I have just visited a shop that supplies people who film indoors with small drones. They want a cinewhoop frame: the bare airframe of a guarded 2 inch quadcopter. Their customers add their own motors, electronics, camera and battery. They expect 3,000 a year at a middle price.

**Flight**
- 100 mm between diagonally opposite motors, 50.8 mm propellers.
- Propellers guarded all round, with at least 1.5 mm at the tips. From below, a 15 mm ball must not get in.
- Frame no heavier than 55 g. The customer's equipment adds about 110 g.
- Fits a case pocket 155 x 155 x 30 mm, without battery.

**What it must take**
- Motors 1103 to 1204: four M2 holes on a 9 mm circle, bases up to 18 mm. Motor and propeller reach 16 mm from the mounting face. Thrust is 1.5 N each.
- Flight controller up to 33 mm square, 3 mm holes at 25.5 x 25.5 mm, shielded from vibration.
- Video board, M2 holes at 20 x 20 mm, 7 mm tall with its parts.
- 14 mm camera with an M2 hole in each side, a lens up to 12 mm across, and up to 6 mm of body behind the holes.
- Battery up to 75 g and 30 mm wide, on a 10 mm strap. It must not slip at 4 g.

**Use**
- Camera tilt from 0 to 40 degrees, set by hand. It must hold against 3 N on the lens, 13 mm from the side holes.
- Light below and a red light behind, from the controller's 5 V, 0.5 W together.
- Crashes are routine: the battery at 40 g (30 N), and 15 N sideways on the camera mount.
- One key for every frame screw.

We can mould, press, print, turn and mill, bend sheet metal, and make circuit boards. The usual suppliers cover sheet, fasteners, rubber goods and connectors.

**Design reasoning**

**Four guards and a 14 mm camera**

The propeller fixes most of the plan. A 50.8 mm propeller with about 2 mm at its tips and a wall of just over 1 mm makes a guard 57.4 mm across the wall and 60 mm across its foot. Four of these must sit on a 100 mm diagonal, with a camera between the front two.

A square layout comes to mind first. It puts neighbouring motors 70.7 mm apart and leaves 70.7 - 57.4 = 13.3 mm between the walls, so a 14 mm camera does not go in. I turn the motor diagonals to 50 degrees from the long axis. The motors are then 76.6 mm apart across the frame and 64.3 mm apart fore and aft. The nose gap grows to 19.2 mm, and about 4 mm remains between the guards on each flank. The frame measures 124.5 x 136.8 mm in plan.

The 33 mm controller has the same kind of problem. Set square, its corners reach 23.3 mm toward guards whose feet begin 20 mm from the centre. Turned 45 degrees, its flat sides face the guards at 16.5 mm and its corners point into the gaps. So the controller's four screws sit on the frame's two axes, 18 mm out.

**Depth instead of thickness**

A common answer is one thick plate with four arms and separate guards. I compare 2 mm of sheet used as one plate with the same sheet as two 1 mm plates, 20.5 mm apart between centres. Per millimetre of width the second moment is 2³/12 = 0.67 mm⁴ for the first and 2 x 10.25² = 210 mm⁴ for the second. The real gain is smaller, because the guards must carry the shear between the plates, but it is still large. So the guards become structure: four moulded cages clamped between two thin plates, each with its motor seat moulded in.

The motors hang under their seats. The ribs then stand in the slower air above the propeller, and not in its wake. Motor and propeller need 16 mm and the seat's underside is 17.8 mm above the cage's foot. With 19.5 mm between the plates, the whole frame is 25.9 mm high over its screw heads.

With that depth I can use woven glass-epoxy (FR4) for the plates. Carbon would be about two and a half times as stiff and a little lighter, but it costs more, conducts next to open electronics and shields antennas. FR4 is also drilled and routed in the same way as the light boards.

The hard case is the battery at 40 g. Each cage has two inner bosses that support the top plate without screws, and they cut the span along the frame from 89 to 44 mm. I put the 30 N at mid-span and count only the strip between the strap slots. The weakest section is 8 mm from the centre: 15 N x 14 mm = 210 N mm on about 13.5 mm of sheet 1 mm thick, or about 93 MPa. Woven glass-epoxy takes over 300 MPa.

**One cage for four corners**

The cage is symmetrical about its outward line, so one mould serves all four corners and makes 12,000 a year. Translucent polycarbonate takes the knocks. Eight ribs carry the seat. At full thrust each takes 0.19 N over 18 mm, and at 2.9 mm deep and 1.4 mm wide the stress is under 2 MPa. Crashes and mould filling therefore set the ribs.

The wall is waisted between its flared foot and its rim, so the mould needs side slides anyway. That lets me open the wall with windows, each group square to its slide. They take out at least 750 mm² per cage, which at 1.2 mm and 1.2 g/cm³ is 1.1 g, or over 4 g per frame. The price is some air lost through the wall.

The underside needs a separate grille. If it were moulded into the cage, neither the mould's core nor the motor could get past it. Four plain and four forked spokes leave openings that pass a ball of about 13 mm. Two pegs find the cage's mouth. Three M2 x 7 screws hold each grille, and two of them also clamp the lower plate to the cage.

**The electronics bay**

The stack stands on 3 mm spacers and silicone grommets squeezed from 4.5 to 4 mm, which isolate the controller. Above it, a small nylon frame converts the turned 25.5 mm pattern to 20 x 20 mm. The video board's holes lie 14.1 mm from the centre, which falls on the middle of each side of the frame, so straight bars carry them. That leaves 19.5 - 3 - 4 - 4.2 = 8.3 mm for the video board.

The belly light sits under an opening in the lower plate, and the tail light stands on two moulded posts. Six white LEDs face down from the belly board, and two red ones face back from the tail board. A two-core lead with small keyed plugs joins them. The belly board also has a window for a USB plug, which suits a controller whose socket faces down; a sideways socket has only about 5 mm in front of it before the guard. Motor leads cross a small bridge between each cage's inner ribs and leave through a window in the wall.

The battery rests on a pressed rubber pad with small pips. At 4 g the pack pulls with 0.075 x 4 x 9.81 = 2.9 N, against which 5 N of strap force gives 5 x 0.6 = 3.0 N, if the friction is 0.6.

**A tilt without a screw**

The obvious camera mount has two cheeks and a screw through each into the camera. Here the cheeks pass the cage walls with about half a millimetre to spare, so a screw head has no room and the key would have to work from inside the guard, past the motor. A locking screw would also need slackening for every change of tilt.

I use friction. A nylon fork carries two 7 mm trunnions. A TPU cradle grips the camera with 0.3 mm of stretch, and its 6.3 mm eyes are stretched over the trunnions. A small cone on each trunnion springs into the camera's side hole and stops it sliding out. The lens load asks for 3 N x 13 mm = 39 N mm. I estimate 80 to 155 N mm when new and about 60% of that once the TPU has relaxed, so the low end leaves little margin. A buttress behind each cheek stops the cradle at 0 and 40 degrees.

At 40 degrees the camera's lower rear corner drops 7 cos 40 + 6 sin 40 = 9.2 mm below the pivot. I put the pivot 9.4 mm above the plate. A V notch in the top plate clears the lens.

**Assembly and service**

The belly board, spacers, grommets and adapter go onto the lower plate with four M2 x 14 screws. The tail light follows, then each cage from its corner with its grille from below, then the top plate and the pad. The camera mount slides in at the nose last, with two screws from below, and comes out the same way. All 32 screws are M2 with a 1.3 mm hexagon socket and form their own threads in the plastic. At this volume I mould every plastic piece that I do not buy.

**What holds and what still needs a test**

- Motor spacing: met, 100 mm.
- Guard all round: met, the wall rings each propeller, which ends at least 1.8 mm above its foot.
- Tip gap: met, 1.75 mm against 1.5 mm at the rim, the tightest place, and about 2 mm at the propeller.
- Ball from below: met, about 13 mm passes, against 15 mm. A fingertip passes too, and the top is more open, so this guard protects walls and furniture but not hands. That stays open: the shop is to be asked whether hands must be kept out, which would take closer spokes and a cover on top.
- Mass: met, about 48 g against 55 g.
- Case pocket: met, 124.5 x 136.8 x 25.9 mm in 155 x 155 x 30 mm.
- Motors: met, 17.8 mm of depth and a flat 18 mm across. Thrust is met by the rib sum.
- Controller and video board: they fit. The battery strap has to pass through the 1.3 mm left above a 7 mm video board, so it must be a thin one. The damping is to be tested.
- Camera: it fits, with only 0.2 mm under the body and 0.4 mm beside the lens at full tilt, so it can touch the plates in a hard knock. The cradle's give is to be worked out; if it exceeds these gaps, the pivot must rise and the notch deepen.
- Tilt range: met. Holding: to be tested, above all after ageing.
- Battery size: met, the strap slots are 35.2 mm apart for a 30 mm pack, and 11.2 to 16 mm long for the 10 mm strap.
- Battery at 4 g: not shown. 3.0 N against 2.9 N leaves almost nothing in hand, so friction is to be measured and a least strap force set.
- Battery at 40 g: the top plate holds by the sum above. The whole frame is to be drop-tested.
- 15 N on the camera mount: not settled. I estimate about 60 MPa in the fork; the bending and twist at its buttresses are to be worked out, then tested. Ordinary nylon yields near 80 when dry, but nearer 45 once it has taken up moisture, and would then give way. The fork is therefore moulded in an amorphous nylon (PA 6-3-T), which yields near 90 MPa, or 90 / 60 = 1.5 times the estimate, and loses little of that to moisture. Its cheeks also stay as stiff as in dry nylon, so pushing the camera in past the cones is to be tested too.
- Lights: the power is met at the LEDs' nominal voltages, with no room for their spread; if 0.5 W is a ceiling, the resistors must go up. Each LED has its own resistor: a white one takes (5 - 3) V / 160 ohm = 12.5 mA and a red one (5 - 2) V / 240 ohm = 12.5 mA. All eight take 0.1 A, and 5 V x 0.1 A = 0.5 W. The boards' copper tracks are still to be drawn, and the model doesn't have them.
- One key: met.
- Price: not costed. Tools and pieces are to be priced at 3,000 a year, and the shop asked what a middle price is. The cage mould with its four slides is likely to be the largest tool.

Two more weak spots need an answer. Taking off a grille also frees that cage from the lower plate, so only the top plate holds it meanwhile; I have yet to ask the shop if that suits its customers. Threads formed in plastic wear with repeated removal. Their life is to be tested, and if it is short, the 4 mm bosses must be widened to take threaded inserts.

design.py (build123d, millimetres) builds the pieces and their assembly, and ends with product, the parts list, where each made piece names the folder of its shop programs. Its other words: bodies: what moves as one, the first standing still; joins: how the copies of a body hold; joints: a tree, each at 0 in the pose drawn; holds_by: the pair that keeps a setting, or hand, or load; stops: copies that meet at the end of a range; cables: drawn only; order: each copy with the way it comes from, and how far; show: about six seconds of the product at work; part_of: the larger machine; carries: the load of its use; yearly: how many are made in a year; spec: the ratings, loads, sizes and flows of such a product.

FILE: design.py
"""The camera looks toward -X."""
from math import atan2, cos, hypot, radians, sin, tan

from build123d import *


def polar(radius, angle):
    return radius * cos(radians(angle)), radius * sin(radians(angle))


# Layout. The four rotor axes stand upright through the motor seats; motors and 50.8 mm propellers are the buyer's.
WHEELBASE = 100
DIAGONAL = 50  # degrees from the long axis
CAGE_ANGLES = (DIAGONAL, 180 - DIAGONAL, 180 + DIAGONAL, -DIAGONAL)
ROTORS = [polar(WHEELBASE / 2, angle) for angle in CAGE_ANGLES]
CARBON = 1
DRAFT = 0.6  # of moulded faces

THREAD, PITCH = 2, 0.4
HEAD_D, HEAD_H, HEAD_FLAT, HEAD_LAND = 3.5, 1.3, 2, 0.2
KEY, KEY_DEPTH = 1.3, 0.8
SHORT, LONG, STACK_SCREW = 5, 7, 14  # each bites two diameters
CLEAR, PILOT = 2.2, 1.6  # M2 clearance, and pilot for a formed thread
BOSS_D = 4
BLIND_DEPTH = 4.8

# Cage: x points away from the frame's centre, z = 0 is its foot
CAGE_H = 19.5
BORE_R, BORE_DRAFT, WALL_R = 27.6, 1, 28.7
FOOT_IN, FOOT_OUT, FOOT_LAND, FLARE_IN_H, FLARE_OUT_H = 28.8, 30, 0.8, 2.4, 2.8
RIM_IN, RIM_OUT, RIM_H, RIM_ROUND, RIM_BEVEL = 27.15, 29.8, 3, 0.6, 1.3  # the rim is a flared inlet lip
RIM_TOP = CAGE_H - 0.1  # the top plate bears on the bosses only
RIM_KNEE, RIM_SLOPE, RIM_BEND = -6.5, 8, 45
RIM_WAIST = 1.5  # below the rim's top
BOSS_R, BOSS_H, BOSS_ROOT_R = 29.7, 4.3, 28.3
LUG_ANGLE, SPARE_ANGLE = 115.5, 160  # the screwed pair of bosses and the spare pair
SEAT_D, SEAT_Z, SEAT_T, BORDER_D, BORDER_H = 15.8, 17.8, 2.3, 13.4, 0.8  # the motor bears on its flat underside
SEAT_TOP, BORDER_ROUND = SEAT_Z + SEAT_T + BORDER_H, 0.3
MOTOR_PCD, MOTOR_RELIEF = 9, 4.4  # four M2 on a 9 mm circle: motors 1103 to 1204
MOTOR_ROOM_D, MOTOR_RUN_OUT = 18, 30  # the ribs are flush with the seat this far, and run out at this angle
RIB_W, OUTER_RIB_W, RIB_H, RIB_ROUND = 1.4, 1.6, 3.2, 0.45
RIB_ROOT, RIB_TIP = (7.1, 1.45), (28, 3.85)
RIB_ARCH, RIB_SINK, RIB_DROP = 0.12, 0.2, 0.6  # rise of the arch for each mm that a rib falls; its ends lie below seat and rim
WEB_END, WEB_NOTCH, WEB_Z, WEB_T = 10.1, 1.3, 17.9, 1.5
CHEVRONS, CHEVRON_W, CHEVRON_SWEEP = (14.4, 20.6), 1.9, 1.1
BRIDGE_X, BRIDGE_W, BRIDGE_Z, BRIDGE_T = -20, 2.6, 16.7, 1.1  # carries the motor leads
VENT_D = 1.2
SEAM_ANGLE, SEAM_W, SEAM_H = 62, 0.4, 0.1  # the mould's slides meet here and at the screwed bosses
LUG_BLEND = 2  # of the outer boss and lug into their rings
# Wall windows as corners (across, height, radius), and rows of vents as (first, step, count)
LEAF_WINDOW = [(9.3, 4.9, 0.4), (22.6, 4.9, 4.5), (24.1, 11.2, 0.4), (11, 10.3, 4)]
LEAF_VENTS = ((6.8, 4.6), (0.95, 2), 4)
TRIANGLE_WINDOW = [(3.7, 4.2, 0.8), (13.2, 10.8, 0.6), (2.2, 14.1, 0.6)]
TRAPEZOID_WINDOW = [(-9, 5, 0.8), (-3.7, 5, 0.8), (-1.8, 14.6, 0.8), (-11.2, 14.9, 0.8)]
SIDE_VENTS = ((0, 4), (0, 2.3), 5)
BAY_WINDOW = [(4.4, 5.5, 0.4), (24.2, 5.5, 3.8), (24.2, 14.9, 3.8), (8.9, 14.9, 2.5)]
BAY_VENTS = ((1.9, 4.9), (1, 2.1), 6)
LEAD_WINDOW = [(-1.6, 11, 0.6), (1.6, 11, 0.6), (2.8, 14.9, 0.6), (-2.8, 14.9, 0.6)]

# Grille: z = 0 is the underside of its lugs
LUG_D, LUG_T = 4.2, 1.8
RING_IN, RING_OUT, RING_Z, RING_STEP = 28.6, 30.1, 0.4, 109  # beyond the step it passes under the lower plate
EYE_IN, EYE_OUT, EYE_H = 6.5, 7.8, 1.4
SPOKE_W, SPOKE_H, SPOKE_Z, SPOKE_ROUND = 1.3, 1.1, 1.2, 0.35
STEM_END, STEM_ROOT_W, STEM_END_W, STEM_H = 12.6, 2, 3, 1.3
BRANCH_ROOT, BRANCH_TIP = (11.4, 0.7), (29, 3.8)
PEG_ANGLE, PEG_R, PEG_D, PEG_H = 45, 27.75, 1.1, 3.3  # centre the grille in the cage's mouth

# Heights
GRILLE_Z = HEAD_H
LOWER_Z = GRILLE_Z + LUG_T
CAGE_Z = LOWER_Z + CARBON
TOP_Z = CAGE_Z + CAGE_H
PAD_Z = TOP_Z + CARBON


def boss_place(angle):
    """Where a boss of the first cage lies in the frame."""
    x, y = polar(BOSS_R, DIAGONAL + angle)
    return ROTORS[0][0] + x, ROTORS[0][1] + y


def both_sides(*points):
    return [(x, side * y) for x, y in points for side in (1, -1)]


def all_round(*points):
    return [(end * x, y) for x, y in both_sides(*points) for end in (1, -1)]


def symmetric(half):
    """Closes half an outline with its mirror image about the x axis."""
    return half + [(x, -y, *radius) for x, y, *radius in reversed(half) if y]


WIDE_LUG, NARROW_LUG = boss_place(-LUG_ANGLE), boss_place(LUG_ANGLE)
LUGS = all_round(WIDE_LUG, NARROW_LUG)
SPARE_LUGS = all_round(boss_place(SPARE_ANGLE), boss_place(-SPARE_ANGLE))
EDGE_R, EAR_R, CORNER = 28.8, 2.3, 0.8
HORN_END = 46.3
TAIL_POST, TAIL_FOOT = (44.3, 6.2), (46, 6.2)  # a tail post's upper and lower screw
NOTCH_APEX, NOTCH_R, TOP_REAR = -36.2, 2, 43  # the notch clears the lens at full tilt
ACCESSORY_D = 2
ACCESSORY_HOLES = [(39.3, 0), *both_sides((36.2, 5.2), (0, 41))]
NOSE_WINDOW = symmetric([(-14.7, 8.5, CORNER), (-21.5, 8.5, 4), (-24.2, 0, 11)])
NOSE_VENT = symmetric([(-26.7, 3, CORNER), (-31, 0, CORNER)])
REAR_WINDOW = symmetric([(7.9, 4.9, CORNER), (15.8, 8.7, 5), (28.2, 6, 2), (34.8, 0, CORNER)])
SIDE_WINDOWS = [
    [(-37, 6.4, CORNER), (-33.2, 1.8, CORNER), (-29.4, 6.4, CORNER)],
    [(-11.7, 7, CORNER), (-4.4, 3.7, CORNER), (-7.9, 16, CORNER), (-11.7, 13.6, CORNER)],
    [(6.5, 9.4, CORNER), (13.2, 12.4, CORNER), (7.9, 16.6, CORNER)],
    [(-1.1, 6.6, CORNER), (1.1, 6.6, CORNER), (3, 13.4, CORNER), (-3, 13.4, CORNER)],
    [(-8, 17.6, CORNER), (8, 17.6, CORNER), (5.6, 21.3, CORNER), (-5.6, 21.3, CORNER)],  # battery strap
    [(-3.3, 24.9, CORNER), (3.3, 24.9, CORNER), (0, 33, CORNER)],
]
LOWER_NOSE = [(-46.6, 6.6, 2), (-42.4, 4.4, 2)]
LOWER_REAR, LOWER_REAR_W, LOWER_REAR_R = 39.5, 10, 4
CHEEK_SLOT, CHEEK_SLOT_L, CHEEK_SLOT_W = (-42, 7.3), 4.6, 1.6
LIGHT_OPENING = all_round((15, 8), (8, 15))
LOWER_WINDOWS = [
    [(-38.5, 1.5, CORNER), (-30, 1.5, CORNER), (-31.5, 5.2, CORNER), (-37, 5.2, CORNER)],
    [(-3.2, 23, CORNER), (3.2, 23, CORNER), (1, 36, CORNER), (-1, 36, CORNER)],
]

# Battery pad
PAD_T, PIP_D, PIP_H, PIP_PITCH = 0.85, 0.8, 0.2, 1.1
PAD_OUTLINE = symmetric([(7.7, 4.9, 0.6), (13.8, 8.2, 0.6), (12.4, 11.8, 0.6), (5.9, 8.8, 0.6), (7, 15, 1), (5.8, 17.2, 0.6),
                         (-5.8, 17.2, 0.6), (-7.2, 15, 1), (-4, 3.1, 0.6), (-12, 6.8, 1), (-13.8, 6.8, 0.6)])
PAD_WINDOW = SIDE_WINDOWS[3]

# Stack: flight controller pattern 25.5 x 25.5 turned 45 degrees, video board pattern 20 x 20, both M2
STACK, VIDEO = 25.5, 20
STACK_HOLES = [polar(hypot(STACK, STACK) / 2, angle) for angle in range(0, 360, 90)]
SPACER_D, SPACER_L = 4, 3
# The buyer's controller sits by its 3 mm holes in the grooves of four grommets, which the stack screws squeeze
GROMMET_D, GROMMET_WAIST, GROMMET_BORE, GROMMET_GROOVE, GROMMET_ROUND = 4.5, 3, 2.1, 1.2, 0.5
GROMMET_FREE, GROMMET_FITTED = 4.5, 4
GROMMET_Z = CAGE_Z + SPACER_L
ADAPTER_Z = GROMMET_Z + GROMMET_FITTED
ADAPTER_H, ADAPTER_BOSS_D, VIDEO_BOSS_H = 4.2, 4.4, 2.6  # the stack screws pass right through the bosses, even before they squeeze
ADAPTER_OUT, ADAPTER_BAR, ADAPTER_BAR_Z, ADAPTER_BAR_T, ADAPTER_CORNER, ADAPTER_ROUND = 29.6, 1.9, 2.2, 1.5, 2.6, 0.4
ADAPTER_PARTING = ADAPTER_BAR_Z + ADAPTER_BAR_T / 2

# Light boards
BOARD_T = 1
BELLY, BELLY_CORNER = 35, 5
BELLY_WINDOW = symmetric([(13.4, 1.5, 0.6), (4.5, 0.6, 0.55)])
USB_WINDOW, USB_R, USB_ANGLE = (7.5, 12, 2.5), 12, 135  # passes a plug to the downward USB socket of a whoop controller
BELLY_SOCKETS = [(-4.5, -6.2), (8.8, -6.2)]  # mouths: 5 V in, tail light out; they face the tail and lie under the controller
TAIL_W, TAIL_H, TAIL_CORNER, TAIL_X, TAIL_Z = 20, 10, 1.2, 54.5, 7.7
TAIL_SOCKET = (0, 2.25)
CHIP, LED_H, RESISTOR_H = (2, 1.25), 0.8, 0.5  # size 0805; each LED has its own resistor
BELLY_CHIP_ANGLES, BELLY_LED, BELLY_RESISTOR = (45, 225, 315), (13, 5), (10, 5)  # a pair on each side but that of the USB window
TAIL_LEDS, TAIL_RESISTORS = [(2.5, 0), (-2.5, 0)], [(2.5, 3), (-2.5, 3)]
SOCKET, PLUG, PLUG_SEAT, PLUG_KEY = (4, 2.9, 4.25), (3, 1.9, 5), 1.3, (0.8, 0.4)  # JST SH, two poles
LEAD_BOW = (33, 3.5, 7)
PLUG_END, PLUG_GRIP, POLE_PITCH, LEAD_D = (2.8, 2), 0.04, 1, 0.7

# Tail post: z = 0 is its foot
POST_T, POST_BOSS_L = 1.4, 5.8
POST_REACH, POST_ARM_Z = TAIL_X - TAIL_POST[0], TAIL_Z - CAGE_Z
POST_WEB = [(0, 0.6, 0.3), (3, 0.6, 1), (POST_REACH - 0.4, 2.4, 0.3), (POST_REACH - 0.4, 7, 1), (7.2, 9, 2), (3.6, 18.6, 1), (0, 18.6, 0.3)]
POST_WINDOW = [(2.5, 8.4, 0.6), (5.8, 8.4, 0.6), (2.5, 17.2, 0.5)]

# Camera mount for a 14 mm nano camera, which is pushed in from the nose. The tilt is set with a finger; neither needs a tool.
CAMERA, TILT = 14, 40
TILT_SET = 10
PIVOT_X, PIVOT_Z = -36, 13.5  # a 12 mm lens clears the notch, and 6 mm of body behind the pivot the lower plate
# The cradle is a sleeve of 95 Shore A that stretches round the camera's body, grips it and damps it
SLEEVE_STRETCH, SLEEVE_T, SLEEVE_L, SLEEVE_LEAD = 0.3, 1, 5, 0.4
SLEEVE_IN = (CAMERA - SLEEVE_STRETCH) / 2
SLEEVE_OUT = SLEEVE_IN + SLEEVE_T
HUB_X, HUB_Z, HUB_R = 6.3, 6.3, 5.5  # its sides widen round their eyes
HEEL_X, HEEL_Z = 6.5, 6.2  # and end behind the camera in heels that meet the stops
# Each eye is stretched over a trunnion of the fork: this friction spring keeps the tilt with about 100 N mm
TRUNNION_D, TRUNNION_GRIP, TRUNNION_LEAD = 7, 0.7, 0.15
EYE_LEAD = 0.5  # depth of each eye's mouth, which opens to the trunnion's diameter
CONE_ROOT_D, CONE_TIP_D, CONE_L = 1.9, 0.5, 0.5  # a cone on each trunnion springs into the camera's M2 side hole
# Fork: x from the pivot, z from the lower plate
CHEEK_T, CHEEK_BACK, CHEEK_TOP, CHEEK_SHOULDER, CHEEK_SILL = 1.3, 10, 13, 2.5, 1.4
# The nose guards the lens, and swings out under the cage's upper boss while the camera passes the cones
CHEEK_NOSE = [(1.4, CHEEK_TOP, 3), (-8.8, 18.8, 4.8), (-9, 7.6, 5), (-3.4, CHEEK_SILL, 3)]
STOP_Y, ROOT_BLEND = 6, 0.4  # a buttress behind the cradle carries each cheek, and is the stop at both ends
FORK_FOOT_T, FORK_FOOT_Y, FORK_FOOT_BACK = 2, 8.1, 12.6  # passes between the cages' feet
FORK_SCREW, FORK_BOSS_H = (-27.3, 5.4), 5.8


def outline(corners, plane=Plane.XY):
    """A polygon whose corners (x, y, radius) are rounded."""
    with BuildSketch(plane) as sketch:
        Polygon(*[corner[:2] for corner in corners], align=None)
        for x, y, *radius in corners:
            if radius:
                fillet(sketch.vertices().sort_by_distance((x, y, 0))[0], radius[0])
    face = sketch.sketch.face()
    return Sketch([face if face.normal_at().dot(plane.z_dir) > 0 else -face])


def flipped(corners):
    return [(x, -y, *radius) for x, y, *radius in reversed(corners)]


def rim_height(x):
    return RIM_TOP - max(x - RIM_KNEE, 0) * tan(radians(RIM_SLOPE))


def under_rim(drop, reach=35):
    """All that lies more than drop below the top of the cage's rim, which falls toward the outside."""
    side = outline([(-reach, -reach), (reach, -reach), (reach, rim_height(reach) - drop), (RIM_KNEE, RIM_TOP - drop, RIM_BEND), (-reach, RIM_TOP - drop)], Plane.XZ)
    with BuildPart() as solid:
        extrude(side, amount=reach, both=True)
    return solid.part


def bore_line():
    """The inside of the cage's wall, from its flared mouth up."""
    return [(FOOT_IN, 0), (BORE_R, FLARE_IN_H), (BORE_R - (CAGE_H - FLARE_IN_H) * tan(radians(BORE_DRAFT)), CAGE_H)]


def wall_openings(plane, windows, vents, paired):
    (x, z), (step_x, step_z), count = vents
    with BuildSketch(plane) as sketch:
        for window in windows:
            add(outline(window))
        with Locations([(x + k * step_x, z + k * step_z) for k in range(count)]):
            Circle(VENT_D / 2)
        if paired:
            mirror(about=Plane.YZ)
    return sketch.sketch


def cage_wall():
    with BuildPart() as wall:
        with BuildSketch(Plane.XZ):
            Polygon(*reversed(bore_line()), (FOOT_OUT, 0), (FOOT_OUT, FOOT_LAND), (WALL_R, FLARE_OUT_H), (WALL_R, CAGE_H), align=None)
        revolve(axis=Axis.Z)
        with BuildSketch(Plane.XY.offset(FOOT_LAND)):
            for angle in (SEAM_ANGLE, -SEAM_ANGLE, LUG_ANGLE, -LUG_ANGLE):
                add(outline(symmetric([(WALL_R + SEAM_H, 0), (WALL_R - SEAM_H, SEAM_W)])), rotation=angle)
        extrude(amount=CAGE_H)
        add(under_rim(RIM_WAIST), mode=Mode.INTERSECT)
        # Each group of windows is square to one of the mould's four slides
        extrude(wall_openings(Plane.YZ, [LEAF_WINDOW], LEAF_VENTS, True), amount=FOOT_OUT, dir=(1, 0, 0), mode=Mode.SUBTRACT)
        extrude(wall_openings(Plane.YZ, [BAY_WINDOW, LEAD_WINDOW], BAY_VENTS, True), amount=FOOT_OUT, dir=(-1, 0, 0), mode=Mode.SUBTRACT)
        extrude(wall_openings(Plane.XZ, [TRIANGLE_WINDOW, TRAPEZOID_WINDOW], SIDE_VENTS, False), amount=FOOT_OUT, both=True, mode=Mode.SUBTRACT)
    return wall.part


def cage_rim():
    def run(part, radius, drop):
        """The edges that go round the rim at that radius and that depth below its top."""
        middles = [(edge, edge @ 0.5) for edge in part.edges()]
        return [edge for edge, p in middles if abs(hypot(p.X, p.Y) - radius) < 0.3 and abs(rim_height(p.X) - drop - p.Z) < 0.3]

    with BuildPart() as rim:
        with BuildSketch():
            Circle(RIM_OUT)
            Circle(RIM_IN, mode=Mode.SUBTRACT)
        extrude(amount=CAGE_H)
        add(under_rim(0), mode=Mode.INTERSECT)
        add(under_rim(RIM_H), mode=Mode.SUBTRACT)
        chamfer(run(rim, RIM_OUT, RIM_H), RIM_BEVEL)
        chamfer(run(rim, RIM_IN, 0), RIM_BEVEL)
        fillet(run(rim, RIM_OUT, 0), RIM_ROUND)
    return rim.part


def arched(plane, length, tip_z, inset=0.0):
    """A rib's side view, from the motor seat down to the rim."""
    root_z = SEAT_TOP - RIB_SINK
    crest = (root_z + tip_z) / 2 + RIB_ARCH * (root_z - tip_z)
    top = [(0, root_z - inset), (length / 2, crest - inset), (length, tip_z - inset)]
    bottom = [(x, z - RIB_H + 2 * inset) for x, z in top]
    with BuildSketch(plane) as side:
        with BuildLine():
            ThreePointArc(*top)
            ThreePointArc(*bottom)
            Line(top[0], bottom[0])
            Line(top[2], bottom[2])
        make_face()
    return side.sketch


def cage_rib(arm_angle, side, width):
    root, tip = (Vector(x, side * y).rotate(Axis.Z, arm_angle) for x, y in (RIB_ROOT, RIB_TIP))
    along = (tip - root).normalized()
    profile = arched(Plane(root, x_dir=along, z_dir=along.cross(Vector(0, 0, 1))), (tip - root).length, rim_height(tip.X) - RIB_DROP)
    with BuildPart() as rib:
        extrude(profile, amount=width / 2, both=True)
        fillet(rib.edges().filter_by(GeomType.CIRCLE).group_by(Axis.Z)[-1], RIB_ROUND)
    return rib.part


def rib_offset(x):
    return RIB_ROOT[1] + (x - RIB_ROOT[0]) * (RIB_TIP[1] - RIB_ROOT[1]) / (RIB_TIP[0] - RIB_ROOT[0])


def between_ribs(x0, x1):
    return symmetric([(x1, rib_offset(x1)), (x0, rib_offset(x0))])


def cage_chevrons():
    side = arched(Plane.XZ.shift_origin((RIB_ROOT[0], 0, 0)).offset(-RIB_TIP[1]), RIB_TIP[0] - RIB_ROOT[0], rim_height(RIB_TIP[0]) - RIB_DROP, RIB_ROUND + 0.05)
    with BuildPart() as chevrons:
        for x in CHEVRONS:
            y = rib_offset(x + CHEVRON_W)
            end = x + CHEVRON_SWEEP * y
            extrude(outline(symmetric([(x + CHEVRON_W, 0), (end + CHEVRON_W, y), (end, y), (x, 0)])), amount=SEAT_TOP)
        extrude(side, amount=2 * RIB_TIP[1], dir=(0, -1, 0), mode=Mode.INTERSECT)
    return chevrons.part


def boss_plan(angle, flank):
    """A screw boss outside the wall, with straight flanks that run in the direction flank."""
    with BuildSketch() as plan:
        with Locations(polar(BOSS_R, angle)):
            Rectangle(BOSS_D, BOSS_D, rotation=flank, align=(Align.MAX, Align.CENTER))
        Circle(BOSS_ROOT_R, mode=Mode.SUBTRACT)
        with Locations(polar(BOSS_R, angle)):
            Circle(BOSS_D / 2)
    return plan.sketch


def lug_blend(ring_r, lug_d):
    """The plan of the outer boss or lug, blended into its ring."""
    with BuildSketch() as plan:
        Circle(ring_r)
        with Locations((BOSS_R, 0)):
            Circle(lug_d / 2)
        fillet(plan.vertices().filter_by_position(Axis.X, 0, ring_r), LUG_BLEND)
        Circle(ring_r, mode=Mode.SUBTRACT)
    return plan.sketch


UPPER_BOSSES = [(LUG_ANGLE, LUG_ANGLE), (-LUG_ANGLE, -LUG_ANGLE), (SPARE_ANGLE, 180), (-SPARE_ANGLE, 180)]
LOWER_BOSSES = [(0, 0), *UPPER_BOSSES]


def boss_pilots(bosses, z, way):
    """The bosses' pilot holes, which narrow from their mouths at height z."""
    with BuildPart() as pilots:
        with BuildSketch(Plane.XY.offset(z)):
            with Locations([polar(BOSS_R, angle) for angle, _ in bosses]):
                Circle(PILOT / 2 + 0.05)
        extrude(amount=way * BOSS_H, taper=DRAFT)
    return pilots.part


def make_cage():
    with BuildPart() as cage:
        add(cage_wall())
        add(cage_rim())
        # Motor seat with its raised border
        with BuildSketch(Plane.XZ):
            add(outline([(0, SEAT_Z), (SEAT_D / 2, SEAT_Z), (SEAT_D / 2, SEAT_TOP, BORDER_ROUND), (BORDER_D / 2, SEAT_TOP, BORDER_ROUND),
                         (BORDER_D / 2, SEAT_Z + SEAT_T, BORDER_ROUND), (0, SEAT_Z + SEAT_T)]))
        revolve(axis=Axis.Z)
        # Four arms of two ribs each, webbed at the seat
        for arm in range(0, 360, 90):
            for side in (1, -1):
                add(cage_rib(arm, side, RIB_W if arm else OUTER_RIB_W))
        with BuildSketch(Plane.XY.offset(WEB_Z)):
            with PolarLocations(0, 4):
                add(outline(between_ribs(RIB_ROOT[0], WEB_END + WEB_NOTCH)))
            with PolarLocations(WEB_END + WEB_NOTCH, 4):
                Circle(WEB_NOTCH, mode=Mode.SUBTRACT)
        extrude(amount=WEB_T)
        add(cage_chevrons())
        with BuildSketch(Plane.XY.offset(BRIDGE_Z)):
            add(outline(between_ribs(-BRIDGE_X - BRIDGE_W / 2, -BRIDGE_X + BRIDGE_W / 2)), rotation=180)
        extrude(amount=BRIDGE_T)
        # The ribs' roots stay out of the motor's room
        with Locations((0, 0, SEAT_Z)):
            Cone(MOTOR_ROOM_D / 2 + RIB_H / tan(radians(MOTOR_RUN_OUT)), MOTOR_ROOM_D / 2, RIB_H, align=(Align.CENTER, Align.CENTER, Align.MAX), mode=Mode.SUBTRACT)
        with BuildSketch(Plane.XY.offset(SEAT_Z)):
            Circle(MOTOR_RELIEF / 2)
            with PolarLocations(MOTOR_PCD / 2, 4, start_angle=45):
                Circle(CLEAR / 2)
        extrude(amount=SEAT_TOP - SEAT_Z, mode=Mode.SUBTRACT)
        # Screw bosses
        extrude(lug_blend(FOOT_OUT, BOSS_D), amount=FOOT_LAND)
        for bosses, z, way in ((LOWER_BOSSES, 0, 1), (UPPER_BOSSES, CAGE_H, -1)):
            with BuildSketch(Plane.XY.offset(z)):
                for angle, flank in bosses:
                    add(boss_plan(angle, flank))
            extrude(amount=way * BOSS_H)
            add(boss_pilots(bosses, z, way), mode=Mode.SUBTRACT)
    return cage.part


def spoke(start, end):
    along = Vector(*end) - Vector(*start)
    with BuildPart() as bar:
        with BuildSketch(Plane((*start, SPOKE_Z), x_dir=(-along.Y, along.X, 0), z_dir=along)):
            RectangleRounded(SPOKE_W, SPOKE_H, SPOKE_ROUND)
        extrude(amount=along.length)
    return bar.part


def make_grille():
    with BuildPart() as grille:
        with BuildSketch(Plane.XZ):
            with Locations(((RING_IN + RING_OUT) / 2, RING_Z)):
                Rectangle(RING_OUT - RING_IN, LUG_T + CARBON - RING_Z, align=(Align.CENTER, Align.MIN))
            fillet(vertices().group_by(Axis.Y)[0], SPOKE_ROUND)
            with Locations(((EYE_IN + EYE_OUT) / 2, SPOKE_Z)):
                RectangleRounded(EYE_OUT - EYE_IN, EYE_H, SPOKE_ROUND)
        revolve(axis=Axis.Z)
        with BuildSketch(Plane.XY.offset(LUG_T)):
            add(outline(symmetric([(0, 0), polar(2 * RING_OUT, RING_STEP), (-2 * RING_OUT, RING_OUT)])))
        extrude(amount=CARBON, mode=Mode.SUBTRACT)
        # Four plain spokes and four forked ones
        with PolarLocations(0, 4, start_angle=45):
            add(spoke(((EYE_IN + EYE_OUT) / 2, 0), ((RING_IN + RING_OUT) / 2, 0)))
        with BuildSketch(Plane.XY.offset(SPOKE_Z)):
            with PolarLocations(0, 4):
                add(outline(symmetric([(STEM_END, STEM_END_W / 2), (BRANCH_ROOT[0] - 0.5, STEM_END_W / 2), (EYE_IN + 0.5, STEM_ROOT_W / 2)])))
        extrude(amount=STEM_H / 2, both=True)
        with PolarLocations(0, 4):
            for root, tip in zip(both_sides(BRANCH_ROOT), both_sides(BRANCH_TIP)):
                add(spoke(root, tip))
        with BuildSketch(Plane.XY.offset(SPOKE_Z)):
            with Locations(both_sides(polar(PEG_R, PEG_ANGLE))):
                Circle(PEG_D / 2)
        extrude(amount=PEG_H - SPOKE_Z)
        extrude(Plane.XY.offset(RING_Z + SPOKE_ROUND) * lug_blend(RING_OUT, LUG_D), amount=LUG_T + CARBON - RING_Z - SPOKE_ROUND)
        # Lugs: the outer one reaches the cage, the other two end under the lower plate
        for angle, height in ((0, LUG_T + CARBON), (LUG_ANGLE, LUG_T), (-LUG_ANGLE, LUG_T)):
            with Locations(polar(BOSS_R, angle)):
                Cylinder(LUG_D / 2, height, align=(Align.CENTER, Align.CENTER, Align.MIN))
                Hole(CLEAR / 2)
    return grille.part


def plate_blank(nose, tail, post):
    """What both plates share: four horns between the cages, with an ear round each screw."""
    (wide_x, wide_y), (narrow_x, narrow_y) = WIDE_LUG, NARROW_LUG
    holes = LUGS + SPARE_LUGS + both_sides(post)
    with BuildSketch() as blank:
        add(outline(symmetric([*tail, (wide_x, wide_y), (narrow_x, narrow_y), (narrow_x, HORN_END), (-narrow_x, HORN_END), (-narrow_x, narrow_y), (-wide_x, wide_y), *nose])))
        with Locations(ROTORS):
            Circle(EDGE_R, mode=Mode.SUBTRACT)
        with Locations(holes):
            Circle(EAR_R)
        # The router leaves every inside corner round
        offset(amount=CORNER)
        offset(amount=-CORNER)
        with Locations(holes):
            Circle(CLEAR / 2, mode=Mode.SUBTRACT)
    return blank.sketch


def make_top_plate():
    ear_x, ear_y = polar(EAR_R - 0.2, 225)
    start = (ear_x - WIDE_LUG[0], ear_y + WIDE_LUG[1])
    nose = [start, (NOTCH_APEX, 0, NOTCH_R)]
    tail = [(TOP_REAR, TAIL_POST[1]), (TAIL_POST[0] + 1, TAIL_POST[1]), (TAIL_POST[0] + 1, WIDE_LUG[1])]
    with BuildPart() as plate:
        with BuildSketch():
            add(plate_blank(nose, tail, TAIL_POST))
            for window in [NOSE_WINDOW, NOSE_VENT, REAR_WINDOW, *SIDE_WINDOWS, *map(flipped, SIDE_WINDOWS)]:
                add(outline(window), mode=Mode.SUBTRACT)
            with Locations(ACCESSORY_HOLES):
                Circle(ACCESSORY_D / 2, mode=Mode.SUBTRACT)
        extrude(amount=CARBON)
    return plate.part


def make_lower_plate():
    nose = [(LOWER_NOSE[0][0], WIDE_LUG[1]), *LOWER_NOSE]
    tail = [(LOWER_REAR, LOWER_REAR_W / 2, LOWER_REAR_R), (TAIL_FOOT[0], LOWER_REAR_W / 2), (TAIL_FOOT[0], WIDE_LUG[1])]
    with BuildPart() as plate:
        with BuildSketch():
            add(plate_blank(nose, tail, TAIL_FOOT))
            add(outline([(x, y, 2) for x, y in sorted(LIGHT_OPENING, key=lambda p: atan2(p[1], p[0]))]), mode=Mode.SUBTRACT)
            for window in [*LOWER_WINDOWS, *map(flipped, LOWER_WINDOWS)]:
                add(outline(window), mode=Mode.SUBTRACT)
            with Locations(both_sides(CHEEK_SLOT)):
                SlotOverall(CHEEK_SLOT_L, CHEEK_SLOT_W, mode=Mode.SUBTRACT)
            with Locations(STACK_HOLES + both_sides(FORK_SCREW)):
                Circle(CLEAR / 2, mode=Mode.SUBTRACT)
        extrude(amount=CARBON)
    return plate.part


def make_battery_pad():
    with BuildPart() as pad:
        with BuildSketch() as plan:
            add(outline(PAD_OUTLINE))
            for window in (PAD_WINDOW, flipped(PAD_WINDOW)):
                add(outline(window), mode=Mode.SUBTRACT)
        extrude(amount=PAD_T)
        face = plan.face()
        border = Compound(face.edges())
        grid = [place.position.rotate(Axis.Z, 45) for place in GridLocations(PIP_PITCH, PIP_PITCH, 35, 35).locations]
        with BuildSketch(Plane.XY.offset(PAD_T)):
            with Locations([p for p in grid if face.is_inside(p) and border.distance_to(p) > PIP_PITCH / 2]):
                Circle(PIP_D / 2)
        extrude(amount=PIP_H)
    return pad.part


def make_stack_adapter():
    with BuildPart() as adapter:
        with BuildSketch(Plane.XY.offset(ADAPTER_BAR_Z)):
            RectangleRounded(ADAPTER_OUT, ADAPTER_OUT, ADAPTER_CORNER, rotation=45)
            Rectangle(ADAPTER_OUT - 2 * ADAPTER_BAR, ADAPTER_OUT - 2 * ADAPTER_BAR, rotation=45, mode=Mode.SUBTRACT)
        extrude(amount=ADAPTER_BAR_T)
        fillet(adapter.edges().filter_by(Plane.XY), ADAPTER_ROUND)
        # The bosses taper away from the parting, and their pilots toward it
        for places, height in ((STACK_HOLES, ADAPTER_H), (all_round((VIDEO / 2, VIDEO / 2)), VIDEO_BOSS_H)):
            for reach in (ADAPTER_H - ADAPTER_PARTING, ADAPTER_H - ADAPTER_PARTING - height):
                for diameter, taper, mode in ((ADAPTER_BOSS_D, DRAFT, Mode.ADD), (PILOT, -DRAFT, Mode.SUBTRACT)):
                    with BuildSketch(Plane.XY.offset(ADAPTER_PARTING)):
                        with Locations(places):
                            Circle(diameter / 2)
                    extrude(amount=reach, taper=taper, mode=mode)
    return adapter.part


def post_pilots():
    """The floors of the tail post's three screw holes; each faces its hole's mouth."""
    mouths = [((TAIL_FOOT[0] - TAIL_POST[0], 0, 0), (0, 0, -1)), ((0, 0, CAGE_H), (0, 0, 1)), ((POST_REACH, 0, POST_ARM_Z), (1, 0, 0))]
    return [Plane(mouth, z_dir=way).offset(-BLIND_DEPTH) for mouth, way in mouths]


def make_tail_post():
    with BuildPart() as post:
        extrude(outline(POST_WEB, Plane.XZ), amount=POST_T / 2, both=True)
        extrude(outline(POST_WINDOW, Plane.XZ), amount=POST_T, both=True, mode=Mode.SUBTRACT)
        for floor in post_pilots():
            with BuildSketch(floor.offset(BLIND_DEPTH - POST_BOSS_L)):
                Circle(BOSS_D / 2)
            extrude(amount=POST_BOSS_L)
            with BuildSketch(floor):
                Circle(PILOT / 2)
            extrude(amount=BLIND_DEPTH, mode=Mode.SUBTRACT)
    return post.part


def camera_room(reach):
    """The room in the cradle from one side: drafted both ways from the pivot, with a lead-in where a wall of that reach begins."""
    lean = tan(radians(DRAFT))
    lead = 2 * SLEEVE_LEAD - reach
    return symmetric([(2 * HUB_X, SLEEVE_IN + 2 * HUB_X * lean), (0, SLEEVE_IN), (lead, SLEEVE_IN - lead * lean),
                      (-reach, SLEEVE_IN + SLEEVE_LEAD), (-2 * HUB_X, SLEEVE_IN + SLEEVE_LEAD)])


def eye_mouth(side):
    """The lead-in of the cradle's eye on that side."""
    with BuildPart() as mouth:
        with Locations(Plane((0, side * SLEEVE_OUT, 0), z_dir=(0, side, 0))):
            Cone((TRUNNION_D - TRUNNION_GRIP) / 2, TRUNNION_D / 2, EYE_LEAD, align=(Align.CENTER, Align.CENTER, Align.MAX))
    return mouth.part


def make_camera_cradle():
    """A soft sleeve with an eye in each side. The origin is the pivot; the camera looks along -x."""
    band, heel_y = SLEEVE_L / 2, SLEEVE_OUT - ROOT_BLEND
    side = [(HEEL_X, HEEL_Z, SLEEVE_T), (band, HUB_Z), (band, 2 * SLEEVE_OUT), (-band, 2 * SLEEVE_OUT), (-band, HUB_Z), (-HUB_X, 0, HUB_R)]
    plan = [(HEEL_X + SLEEVE_T, heel_y - SLEEVE_T), (HEEL_X - SLEEVE_T, heel_y + SLEEVE_T), (-2 * HUB_X, heel_y + SLEEVE_T)]
    with BuildPart() as cradle:
        with BuildSketch(Plane.YZ):
            RectangleRounded(2 * SLEEVE_OUT, 2 * SLEEVE_OUT, SLEEVE_T)
        extrude(amount=2 * HUB_X, both=True, taper=DRAFT)
        extrude(outline(symmetric(side), Plane.XZ), amount=2 * SLEEVE_OUT, both=True, mode=Mode.INTERSECT)
        # The heels are chamfered to clear the blend at the cheeks' roots
        extrude(outline(symmetric(plan)), amount=2 * SLEEVE_OUT, both=True, mode=Mode.INTERSECT)
        with BuildPart(mode=Mode.SUBTRACT):
            extrude(outline(camera_room(HUB_R)), amount=SLEEVE_OUT, both=True)
            extrude(outline(camera_room(band), Plane.XZ), amount=SLEEVE_OUT, both=True, mode=Mode.INTERSECT)
        with Locations(Plane.XZ):
            Hole((TRUNNION_D - TRUNNION_GRIP) / 2)
        for side in (1, -1):
            add(eye_mouth(side), mode=Mode.SUBTRACT)
    return cradle.part


def fork_pilots():
    """The blind screw holes in the fork's foot."""
    with BuildPart() as pilots:
        with BuildSketch():
            with Locations(both_sides((FORK_SCREW[0] - PIVOT_X, FORK_SCREW[1]))):
                Circle(PILOT / 2 + 0.05)
        extrude(amount=BLIND_DEPTH, taper=DRAFT)
    return pilots.part


def make_camera_fork():
    """Two plain cheeks on a common foot, drafted both ways from the pivot. The origin lies under the pivot, on the lower plate."""
    lean, pivot, high, outside = tan(radians(DRAFT)), PIVOT_Z - CAGE_Z, CAGE_H, SLEEVE_OUT + CHEEK_T
    # The cradle's heels meet the buttress below its knee at no tilt, and above it at full tilt
    knee = pivot - HEEL_X * tan(radians(TILT / 2))
    root = HEEL_X + (pivot - HEEL_Z) * lean
    stop = [(root, 0), (2 * CHEEK_BACK, 0), (2 * CHEEK_BACK, high), (HEEL_X + (high - knee) * tan(radians(TILT)), high), (root - knee * lean, knee)]
    side = [(root, CHEEK_SILL), (root, 0), (CHEEK_BACK, 0), (CHEEK_BACK - CHEEK_TOP * lean, CHEEK_TOP, CHEEK_SHOULDER), *CHEEK_NOSE]
    # The cheek's outside draws in at the bottom, along the flared foot of the cage
    outer = [(FORK_FOOT_Y, 0), (FORK_FOOT_Y, FOOT_LAND), (outside - (pivot - FLARE_OUT_H) * lean, FLARE_OUT_H), (outside, pivot), (outside - (high - pivot) * lean, high)]
    inner = [(SLEEVE_OUT + (high - pivot) * lean, high), (SLEEVE_OUT, pivot), (SLEEVE_OUT + pivot * lean, 0)]
    boss_x, boss_y = FORK_SCREW[0] - PIVOT_X, FORK_SCREW[1]
    with BuildPart() as fork:
        # Cheek, buttress and the blend between them, cut to the section and to the side view
        extrude(outline([(2 * outside, 0), (2 * outside, high), *inner], Plane.YZ), amount=2 * CHEEK_BACK, both=True)
        extrude(outline(stop, Plane.XZ), amount=-outside)
        extrude(outline(stop, Plane.XZ.offset(ROOT_BLEND - SLEEVE_OUT)), amount=-2 * ROOT_BLEND, taper=-45)
        extrude(outline([*outer, (STOP_Y + high * lean, high), (STOP_Y, 0)], Plane.YZ), amount=2 * CHEEK_BACK, both=True, mode=Mode.INTERSECT)
        extrude(outline(side, Plane.XZ), amount=2 * outside, both=True, mode=Mode.INTERSECT)
        # Foot and screw boss
        with BuildSketch():
            add(outline([(root, 0), (FORK_FOOT_BACK, 0), (FORK_FOOT_BACK, FORK_FOOT_Y, FORK_FOOT_T), (root, FORK_FOOT_Y)]))
        extrude(amount=FORK_FOOT_T)
        with BuildSketch():
            with Locations((boss_x, boss_y)):
                Circle(BOSS_D / 2)
        extrude(amount=FORK_BOSS_H, taper=DRAFT)
        add(fork_pilots(), mode=Mode.SUBTRACT)
        # Trunnion with its lead-in and its cone
        radius, face = TRUNNION_D / 2, CAMERA / 2
        with BuildSketch(Plane.XY.offset(pivot)):
            add(outline([(0, face - CONE_L), (CONE_TIP_D / 2, face - CONE_L), (CONE_ROOT_D / 2, face), (radius - TRUNNION_LEAD, face),
                         (radius, face + TRUNNION_LEAD), (radius, SLEEVE_OUT + CHEEK_T / 2), (0, SLEEVE_OUT + CHEEK_T / 2)]))
        revolve(axis=Axis((0, 0, pivot), (0, 1, 0)))
        mirror(about=Plane.XZ)
    return fork.part


def make_belly_board():
    with BuildPart() as board:
        with BuildSketch():
            RectangleRounded(BELLY, BELLY, BELLY_CORNER, rotation=45)
            with PolarLocations(0, 4):
                add(outline(BELLY_WINDOW), mode=Mode.SUBTRACT)
            with Locations(polar(USB_R, USB_ANGLE)):
                RectangleRounded(*USB_WINDOW, rotation=USB_ANGLE, mode=Mode.SUBTRACT)
            with Locations(STACK_HOLES):
                Circle(CLEAR / 2, mode=Mode.SUBTRACT)
        extrude(amount=BOARD_T)
    return board.part


TAIL_HOLES = [(TAIL_POST[1], 0), (-TAIL_POST[1], 0)]


def make_tail_board():
    with BuildPart() as board:
        with BuildSketch():
            RectangleRounded(TAIL_W, TAIL_H, TAIL_CORNER)
            with Locations(TAIL_HOLES):
                Circle(CLEAR / 2, mode=Mode.SUBTRACT)
        extrude(amount=BOARD_T)
    return board.part


def make_screw(length):
    with BuildPart() as screw:
        with BuildSketch(Plane.XZ):
            with BuildLine():
                Polyline((HEAD_FLAT / 2, HEAD_H), (0, HEAD_H), (0, -length), (THREAD / 2 - PITCH / 2, -length), (THREAD / 2, PITCH / 2 - length),
                         (THREAD / 2, 0), (HEAD_D / 2, 0), (HEAD_D / 2, HEAD_LAND))
                RadiusArc((HEAD_D / 2, HEAD_LAND), (HEAD_FLAT / 2, HEAD_H), -THREAD * 0.7)
            make_face()
        revolve(axis=Axis.Z)
        with BuildSketch(Plane.XY.offset(HEAD_H)):
            RegularPolygon(KEY / 2, 6, major_radius=False)
        extrude(amount=-KEY_DEPTH, mode=Mode.SUBTRACT)
    return screw.part


def make_grommet():
    """As fitted."""
    bore, waist, rim, flange = GROMMET_BORE / 2, GROMMET_WAIST / 2, GROMMET_D / 2, (GROMMET_FITTED - GROMMET_GROOVE) / 2
    with BuildPart() as grommet:
        with BuildSketch(Plane.XZ):
            add(outline([(bore, 0), (rim, 0, GROMMET_ROUND), (rim, flange), (waist, flange), (waist, flange + GROMMET_GROOVE),
                         (rim, flange + GROMMET_GROOVE), (rim, GROMMET_FITTED, GROMMET_ROUND), (bore, GROMMET_FITTED)]))
        revolve(axis=Axis.Z)
    return grommet.part


def make_spacer():
    with BuildPart() as spacer:
        with BuildSketch():
            Circle(SPACER_D / 2)
            Circle(CLEAR / 2, mode=Mode.SUBTRACT)
        extrude(amount=SPACER_L)
    return spacer.part


def plug_section(width):
    with BuildSketch() as section:
        Rectangle(width, PLUG[1])
        with Locations((0, PLUG[1] / 2)):
            Rectangle(*PLUG_KEY, align=(Align.CENTER, Align.MAX), mode=Mode.SUBTRACT)
    return section.sketch


def make_socket():
    with BuildPart() as socket:
        Box(*SOCKET, align=(Align.CENTER, Align.CENTER, Align.MIN))
        with BuildSketch(Plane.XY.offset(PLUG_SEAT)):
            add(plug_section(PLUG[0] - PLUG_GRIP))
        extrude(amount=SOCKET[2], mode=Mode.SUBTRACT)
    return socket.part


def make_plug():
    with BuildPart() as plug:
        with BuildSketch(Plane.XY.offset(PLUG_SEAT)):
            add(plug_section(PLUG[0]))
        extrude(amount=PLUG[2])
        with Locations((0, 0, PLUG_SEAT + PLUG[2])):
            Box(PLUG[0], *PLUG_END, align=(Align.CENTER, Align.CENTER, Align.MAX))
    return plug.part


def make_chip(height):
    """An LED or a resistor, which stands on its board."""
    with BuildPart() as chip:
        Box(*CHIP, height, align=(Align.CENTER, Align.CENTER, Align.MIN))
    return chip.part

DOWN = Rot(180, 0, 0)  # a screw that is driven from below
BELLY_Z = LOWER_Z - BOARD_T
TAIL_PLACE = Plane((TAIL_X + BOARD_T, 0, TAIL_Z), x_dir=(0, -1, 0), z_dir=(-1, 0, 0)).location
SOCKET_Z = LOWER_Z + SOCKET[1] / 2
BELLY_SOCKET_PLACES = [Plane((x - SOCKET[2], y, SOCKET_Z), x_dir=(0, 1, 0), z_dir=(1, 0, 0)).location for x, y in BELLY_SOCKETS]
TAIL_SOCKET_PLACE = TAIL_PLACE * Pos(*TAIL_SOCKET, BOARD_T)
BELLY_LED_PLACES, BELLY_RESISTOR_PLACES = (
    [Pos(0, 0, BELLY_Z) * Rot(0, 0, angle) * Pos(x, y, 0) * DOWN for angle in BELLY_CHIP_ANGLES for x, y in both_sides(point)]
    for point in (BELLY_LED, BELLY_RESISTOR))
CRADLE_PLACE = Pos(PIVOT_X, 0, PIVOT_Z) * Rot(0, TILT_SET, 0)
CAGE_PLACES = [Pos(*rotor) * Rot(0, 0, angle) for rotor, angle in zip(ROTORS, CAGE_ANGLES)]

if __name__ == "__main__":
    cage, grille, post, spacer, socket, plug = make_cage(), make_grille(), make_tail_post(), make_spacer(), make_socket(), make_plug()
    short_screw, long_screw, stack_screw = map(make_screw, (SHORT, LONG, STACK_SCREW))
    grommet, led, resistor = make_grommet(), make_chip(LED_H), make_chip(RESISTOR_H)
    assembly = Compound(children=[
        Pos(0, 0, LOWER_Z) * make_lower_plate(),  # Lower plate-1
        Pos(0, 0, TOP_Z) * make_top_plate(),  # Top plate-1
        Pos(0, 0, PAD_Z) * make_battery_pad(),  # Battery pad-1
        *[place * Pos(0, 0, CAGE_Z) * cage for place in CAGE_PLACES],  # Cage
        *[place * Pos(0, 0, GRILLE_Z) * grille for place in CAGE_PLACES],  # Grille
        *[Pos(x, y, PAD_Z) * short_screw for x, y in LUGS],  # Plate screw
        *[place * Pos(*polar(BOSS_R, angle), GRILLE_Z) * DOWN * long_screw for place in CAGE_PLACES for angle in (0, LUG_ANGLE, -LUG_ANGLE)],  # Grille screw
        Pos(0, 0, BELLY_Z) * make_belly_board(),  # Belly board-1
        *[Pos(x, y, CAGE_Z) * spacer for x, y in STACK_HOLES],  # Spacer
        *[Pos(x, y, GROMMET_Z) * grommet for x, y in STACK_HOLES],  # Grommet
        Pos(0, 0, ADAPTER_Z) * make_stack_adapter(),  # Stack adapter-1
        *[Pos(x, y, BELLY_Z) * DOWN * stack_screw for x, y in STACK_HOLES],  # Stack screw
        Pos(PIVOT_X, 0, CAGE_Z) * make_camera_fork(),  # Camera fork-1
        CRADLE_PLACE * make_camera_cradle(),  # Camera cradle-1
        *[Pos(x, y, CAGE_Z) * post for x, y in both_sides(TAIL_POST)],  # Tail post
        TAIL_PLACE * make_tail_board(),  # Tail board-1
        *[TAIL_PLACE * Pos(*hole) * DOWN * short_screw for hole in TAIL_HOLES],  # Black screw
        *[Pos(x, y, LOWER_Z) * DOWN * short_screw for x, y in both_sides(TAIL_FOOT, FORK_SCREW)],  # Black screw
        *[Pos(x, y, PAD_Z) * short_screw for x, y in both_sides(TAIL_POST)],  # Black screw
        *[place * socket for place in BELLY_SOCKET_PLACES],  # Belly socket
        TAIL_SOCKET_PLACE * socket,  # Tail socket-1
        *[place * plug for place in (BELLY_SOCKET_PLACES[1], TAIL_SOCKET_PLACE)],  # Plug
        *[place * led for place in BELLY_LED_PLACES],  # Belly LED
        *[place * resistor for place in BELLY_RESISTOR_PLACES],  # Belly resistor
        *[TAIL_PLACE * Pos(x, y, 0) * DOWN * led for x, y in TAIL_LEDS],  # Tail LED
        *[TAIL_PLACE * Pos(x, y, 0) * DOWN * resistor for x, y in TAIL_RESISTORS],  # Tail resistor
    ])


def copies(name, first, last):
    return [f"{name}-{k}" for k in range(first, last + 1)]


def screw_entry(length, material, finish, grams):
    return {"bought": f"button head socket screw M2x{length}, {material}", "material": material, "finish": finish, "grams": grams,
            "threads": [{"male": True, "d": THREAD, "pitch": -PITCH, "from": [0, 0, 0], "to": [0, 0, -length]}]}


def lead(pole, finish):
    """One core of the tail light's lead. The pair makes half a twist, so that pin 1 meets pin 1, and bows enough to be unplugged."""
    back, (x, y), shift = PLUG_SEAT + PLUG[2], BELLY_SOCKETS[1], pole * POLE_PITCH / 2
    return {"d": LEAD_D, "finish": finish, "through": [
        ["frame", [x - SOCKET[2] + back, y - shift, SOCKET_Z], [1, 0, 0]], ["frame", [LEAD_BOW[0] - 13, y + 0.7 - shift, CAGE_Z + 1.2], [1, 0.25, 0]],
        ["frame", [*LEAD_BOW[:2], LEAD_BOW[2] + shift], [1, 0.1, 0.2]], ["frame", [TAIL_X - back, shift, TAIL_Z + TAIL_SOCKET[1]], [1, 0, 0]]]}


TILT_RANGE = [-TILT_SET, TILT - TILT_SET]
ABOVE, BELOW = [0, 0, 1], [0, 0, -1]
GREEN, MILKY = "#c4f21e translucent plastic", "#dfe3cf plastic"
product = {
    "name": "Cinewhoop frame, 100 mm",
    "yearly": 3000,
    "pieces": {
        "Lower plate": {"folder": "lower_plate", "material": "FR4", "finish": "#1b1d1a plastic"},
        "Top plate": {"folder": "top_plate", "material": "FR4", "finish": "#1b1d1a plastic"},
        "Battery pad": {"folder": "battery_pad", "material": "rubber", "finish": "black rubber"},
        "Cage": {"folder": "cage", "material": "PC", "finish": GREEN},
        "Grille": {"folder": "grille", "material": "PC", "finish": GREEN},
        "Stack adapter": {"folder": "stack_adapter", "material": "PA6", "finish": "#f0281e plastic"},
        "Camera fork": {"folder": "camera_fork", "material": "PA6-3-T", "finish": MILKY},
        "Camera cradle": {"folder": "camera_cradle", "material": "TPU", "finish": MILKY},
        "Tail post": {"folder": "tail_post", "material": "PA6", "finish": "black plastic"},
        "Belly board": {"folder": "belly_board", "material": "FR4", "finish": "black plastic"},
        "Tail board": {"folder": "tail_board", "material": "FR4", "finish": "black plastic"},
        "Plate screw": screw_entry(SHORT, "steel", "nickel", 0.16),
        "Grille screw": screw_entry(LONG, "steel", "nickel", 0.2),
        "Black screw": screw_entry(SHORT, "blackened steel", "blackened steel", 0.16),
        "Stack screw": screw_entry(STACK_SCREW, "blackened steel", "blackened steel", 0.34),
        "Spacer": {"bought": f"round spacer M2 x {SPACER_L}, bore {CLEAR}, outside {SPACER_D}, nylon", "material": "nylon", "finish": "black plastic", "grams": 0.03},
        "Grommet": {"bought": f"flight controller damping grommet M2, for a {GROMMET_WAIST} mm hole, {GROMMET_D} x {GROMMET_FREE}, silicone",
                    "material": "silicone", "finish": "black rubber", "grams": 0.05},
        "Belly socket": {"bought": "JST SH socket SM02B-SRSS-TB, side entry, 2 poles, 50 V 1 A", "material": "nylon", "finish": "#e6e0cc plastic", "grams": 0.05},
        "Tail socket": {"bought": "JST SH socket BM02B-SRSS-TB, top entry, 2 poles, 50 V 1 A", "material": "nylon", "finish": "#e6e0cc plastic", "grams": 0.05},
        "Plug": {"bought": "JST SH plug SHR-02V-S, 2 poles, 50 V 1 A", "material": "nylon", "finish": "#e6e0cc plastic", "grams": 0.03},
        "Belly LED": {"bought": "chip LED 0805, white, 3 V, 20 mA", "material": "FR4", "finish": "#f2efd9 plastic", "grams": 0.005},
        "Belly resistor": {"bought": "chip resistor 0805, 160 ohm, 0.125 W", "material": "ceramic", "finish": "black plastic", "grams": 0.005},
        "Tail LED": {"bought": "chip LED 0805, red, 2 V, 20 mA", "material": "FR4", "finish": "#d8281e plastic", "grams": 0.005},
        "Tail resistor": {"bought": "chip resistor 0805, 240 ohm, 0.125 W", "material": "ceramic", "finish": "black plastic", "grams": 0.005},
    },
    "bodies": {"frame": ["Lower plate-1"], "cradle": ["Camera cradle-1"]},
    "joins": [["Battery pad-1", "Top plate-1", "glue"],  # by its self-adhesive back
              ["Belly socket-1", "Belly board-1", "solder"], ["Belly socket-2", "Belly board-1", "solder"], ["Tail socket-1", "Tail board-1", "solder"],
              *([chip, "Belly board-1", "solder"] for chip in copies("Belly LED", 1, 6) + copies("Belly resistor", 1, 6)),
              *([chip, "Tail board-1", "solder"] for chip in copies("Tail LED", 1, 2) + copies("Tail resistor", 1, 2)),
              # The plugs hold by their sprung contacts and friction lock and pull out by hand
              ["Plug-1", "Belly socket-2", "press"], ["Plug-2", "Tail socket-1", "press"]],
    "joints": [{"name": "camera tilt", "type": "hinge", "on": "frame", "moves": "cradle", "at": [PIVOT_X, 0, PIVOT_Z], "axis": [0, 1, 0],
                "range": TILT_RANGE, "holds_by": ["Camera cradle-1", "Camera fork-1"]}],
    "stops": [{"joint": "camera tilt", "at": end, "between": ["Camera cradle-1", "Camera fork-1"]} for end in TILT_RANGE],
    # One rail: 5 V, 0.1 A from the regulator of the buyer's controller, by the buyer's lead, into Belly socket-1. It feeds the belly
    # board's six LEDs, and by Belly socket-2, the lead and Tail socket-1 the tail board's two. Motor leads, the buyer's too,
    # pass over each cage's bridge and through its lead window.
    "cables": [lead(1, "red rubber"), lead(-1, "black rubber")],
    "order": [
        {"put": ["Lower plate-1"]},
        {"group": "belly light", "steps": [{"put": ["Belly board-1"]}, {"put": copies("Belly LED", 1, 6) + copies("Belly resistor", 1, 6), "from": BELOW, "travel": 5},
                                          {"put": copies("Belly socket", 1, 2), "from": ABOVE, "travel": 5},
                                          {"put": ["Plug-1"], "from": [1, 0, 0], "travel": 15}]},
        {"put": ["@belly light"], "from": BELOW, "travel": 10},
        {"put": copies("Spacer", 1, 4), "from": ABOVE, "travel": 10},
        {"put": copies("Grommet", 1, 4), "from": ABOVE, "travel": 10},
        {"put": ["Stack adapter-1"], "from": ABOVE, "travel": 10},
        {"put": copies("Stack screw", 1, 4), "from": BELOW, "travel": 15},
        {"group": "tail light", "steps": [
            {"put": ["Tail board-1"]}, {"put": copies("Tail LED", 1, 2) + copies("Tail resistor", 1, 2), "from": [1, 0, 0], "travel": 5},
            {"put": ["Tail socket-1", *copies("Tail post", 1, 2)], "from": [-1, 0, 0], "travel": 10},
            {"put": copies("Black screw", 1, 2), "from": [1, 0, 0], "travel": 8}]},
        {"put": ["@tail light"], "from": ABOVE, "travel": 20},
        {"put": copies("Black screw", 3, 4), "from": BELOW, "travel": 8},
        {"put": ["Plug-2"], "path": [[-6, 0, 0], [0, 0, 20]]},
        *[step for k, angle in enumerate(CAGE_ANGLES, 1) for step in (
            {"put": [f"Cage-{k}"], "from": [*polar(1, angle), 0], "travel": 40},
            {"put": [f"Grille-{k}"], "from": BELOW, "travel": 10},
            {"put": copies("Grille screw", 3 * k - 2, 3 * k), "from": BELOW, "travel": 10})],
        {"put": ["Top plate-1"], "from": ABOVE, "travel": 10},
        {"put": copies("Plate screw", 1, 8) + copies("Black screw", 7, 8), "from": ABOVE, "travel": 10},
        {"put": ["Battery pad-1"], "from": ABOVE, "travel": 10},
        # The soft cradle is pinched and let out onto the trunnions; the mount slides in at the nose of the closed frame
        {"group": "camera mount", "steps": [{"put": ["Camera fork-1"]}, {"put": ["Camera cradle-1"], "from": [-1, 0, 0], "travel": 20}]},
        {"put": ["@camera mount"], "from": [-1, 0, 0], "travel": 30},
        {"put": copies("Black screw", 5, 6), "from": BELOW, "travel": 8},
    ],
    "show": [{"light": True, "seconds": 1}, *({"move": {"camera tilt": angle}, "seconds": 1.7} for angle in (*reversed(TILT_RANGE), 0))],
    "part_of": "2 inch cinewhoop quadcopter",
    "carries": [{"on": ["Battery pad-1"], "newtons": 3}],  # a 75 g pack at 4 g
    "spec": {"grams": 48, "volts": 5, "watts": 0.5,
             "mates": [*([cage, f"PCD {MOTOR_PCD}"] for cage in copies("Cage", 1, 4)), ["Lower plate-1", f"holes {STACK}"], ["Stack adapter-1", f"holes {VIDEO}"]],
             # Each motor's full thrust; in a crash, the pack at 40 g and a knock on the side of the camera mount
             "loads": [*({"on": f"Cage-{k}", "newtons": 1.5, "way": ABOVE, "at": [x, y, CAGE_Z + SEAT_Z]} for k, (x, y) in enumerate(ROTORS, 1)),
                       {"on": "Top plate-1", "newtons": 30, "way": BELOW, "at": [0, 0, PAD_Z]},
                       {"on": "Camera fork-1", "newtons": 15, "way": [0, 1, 0], "at": [PIVOT_X, SLEEVE_OUT, PIVOT_Z]}]},
}
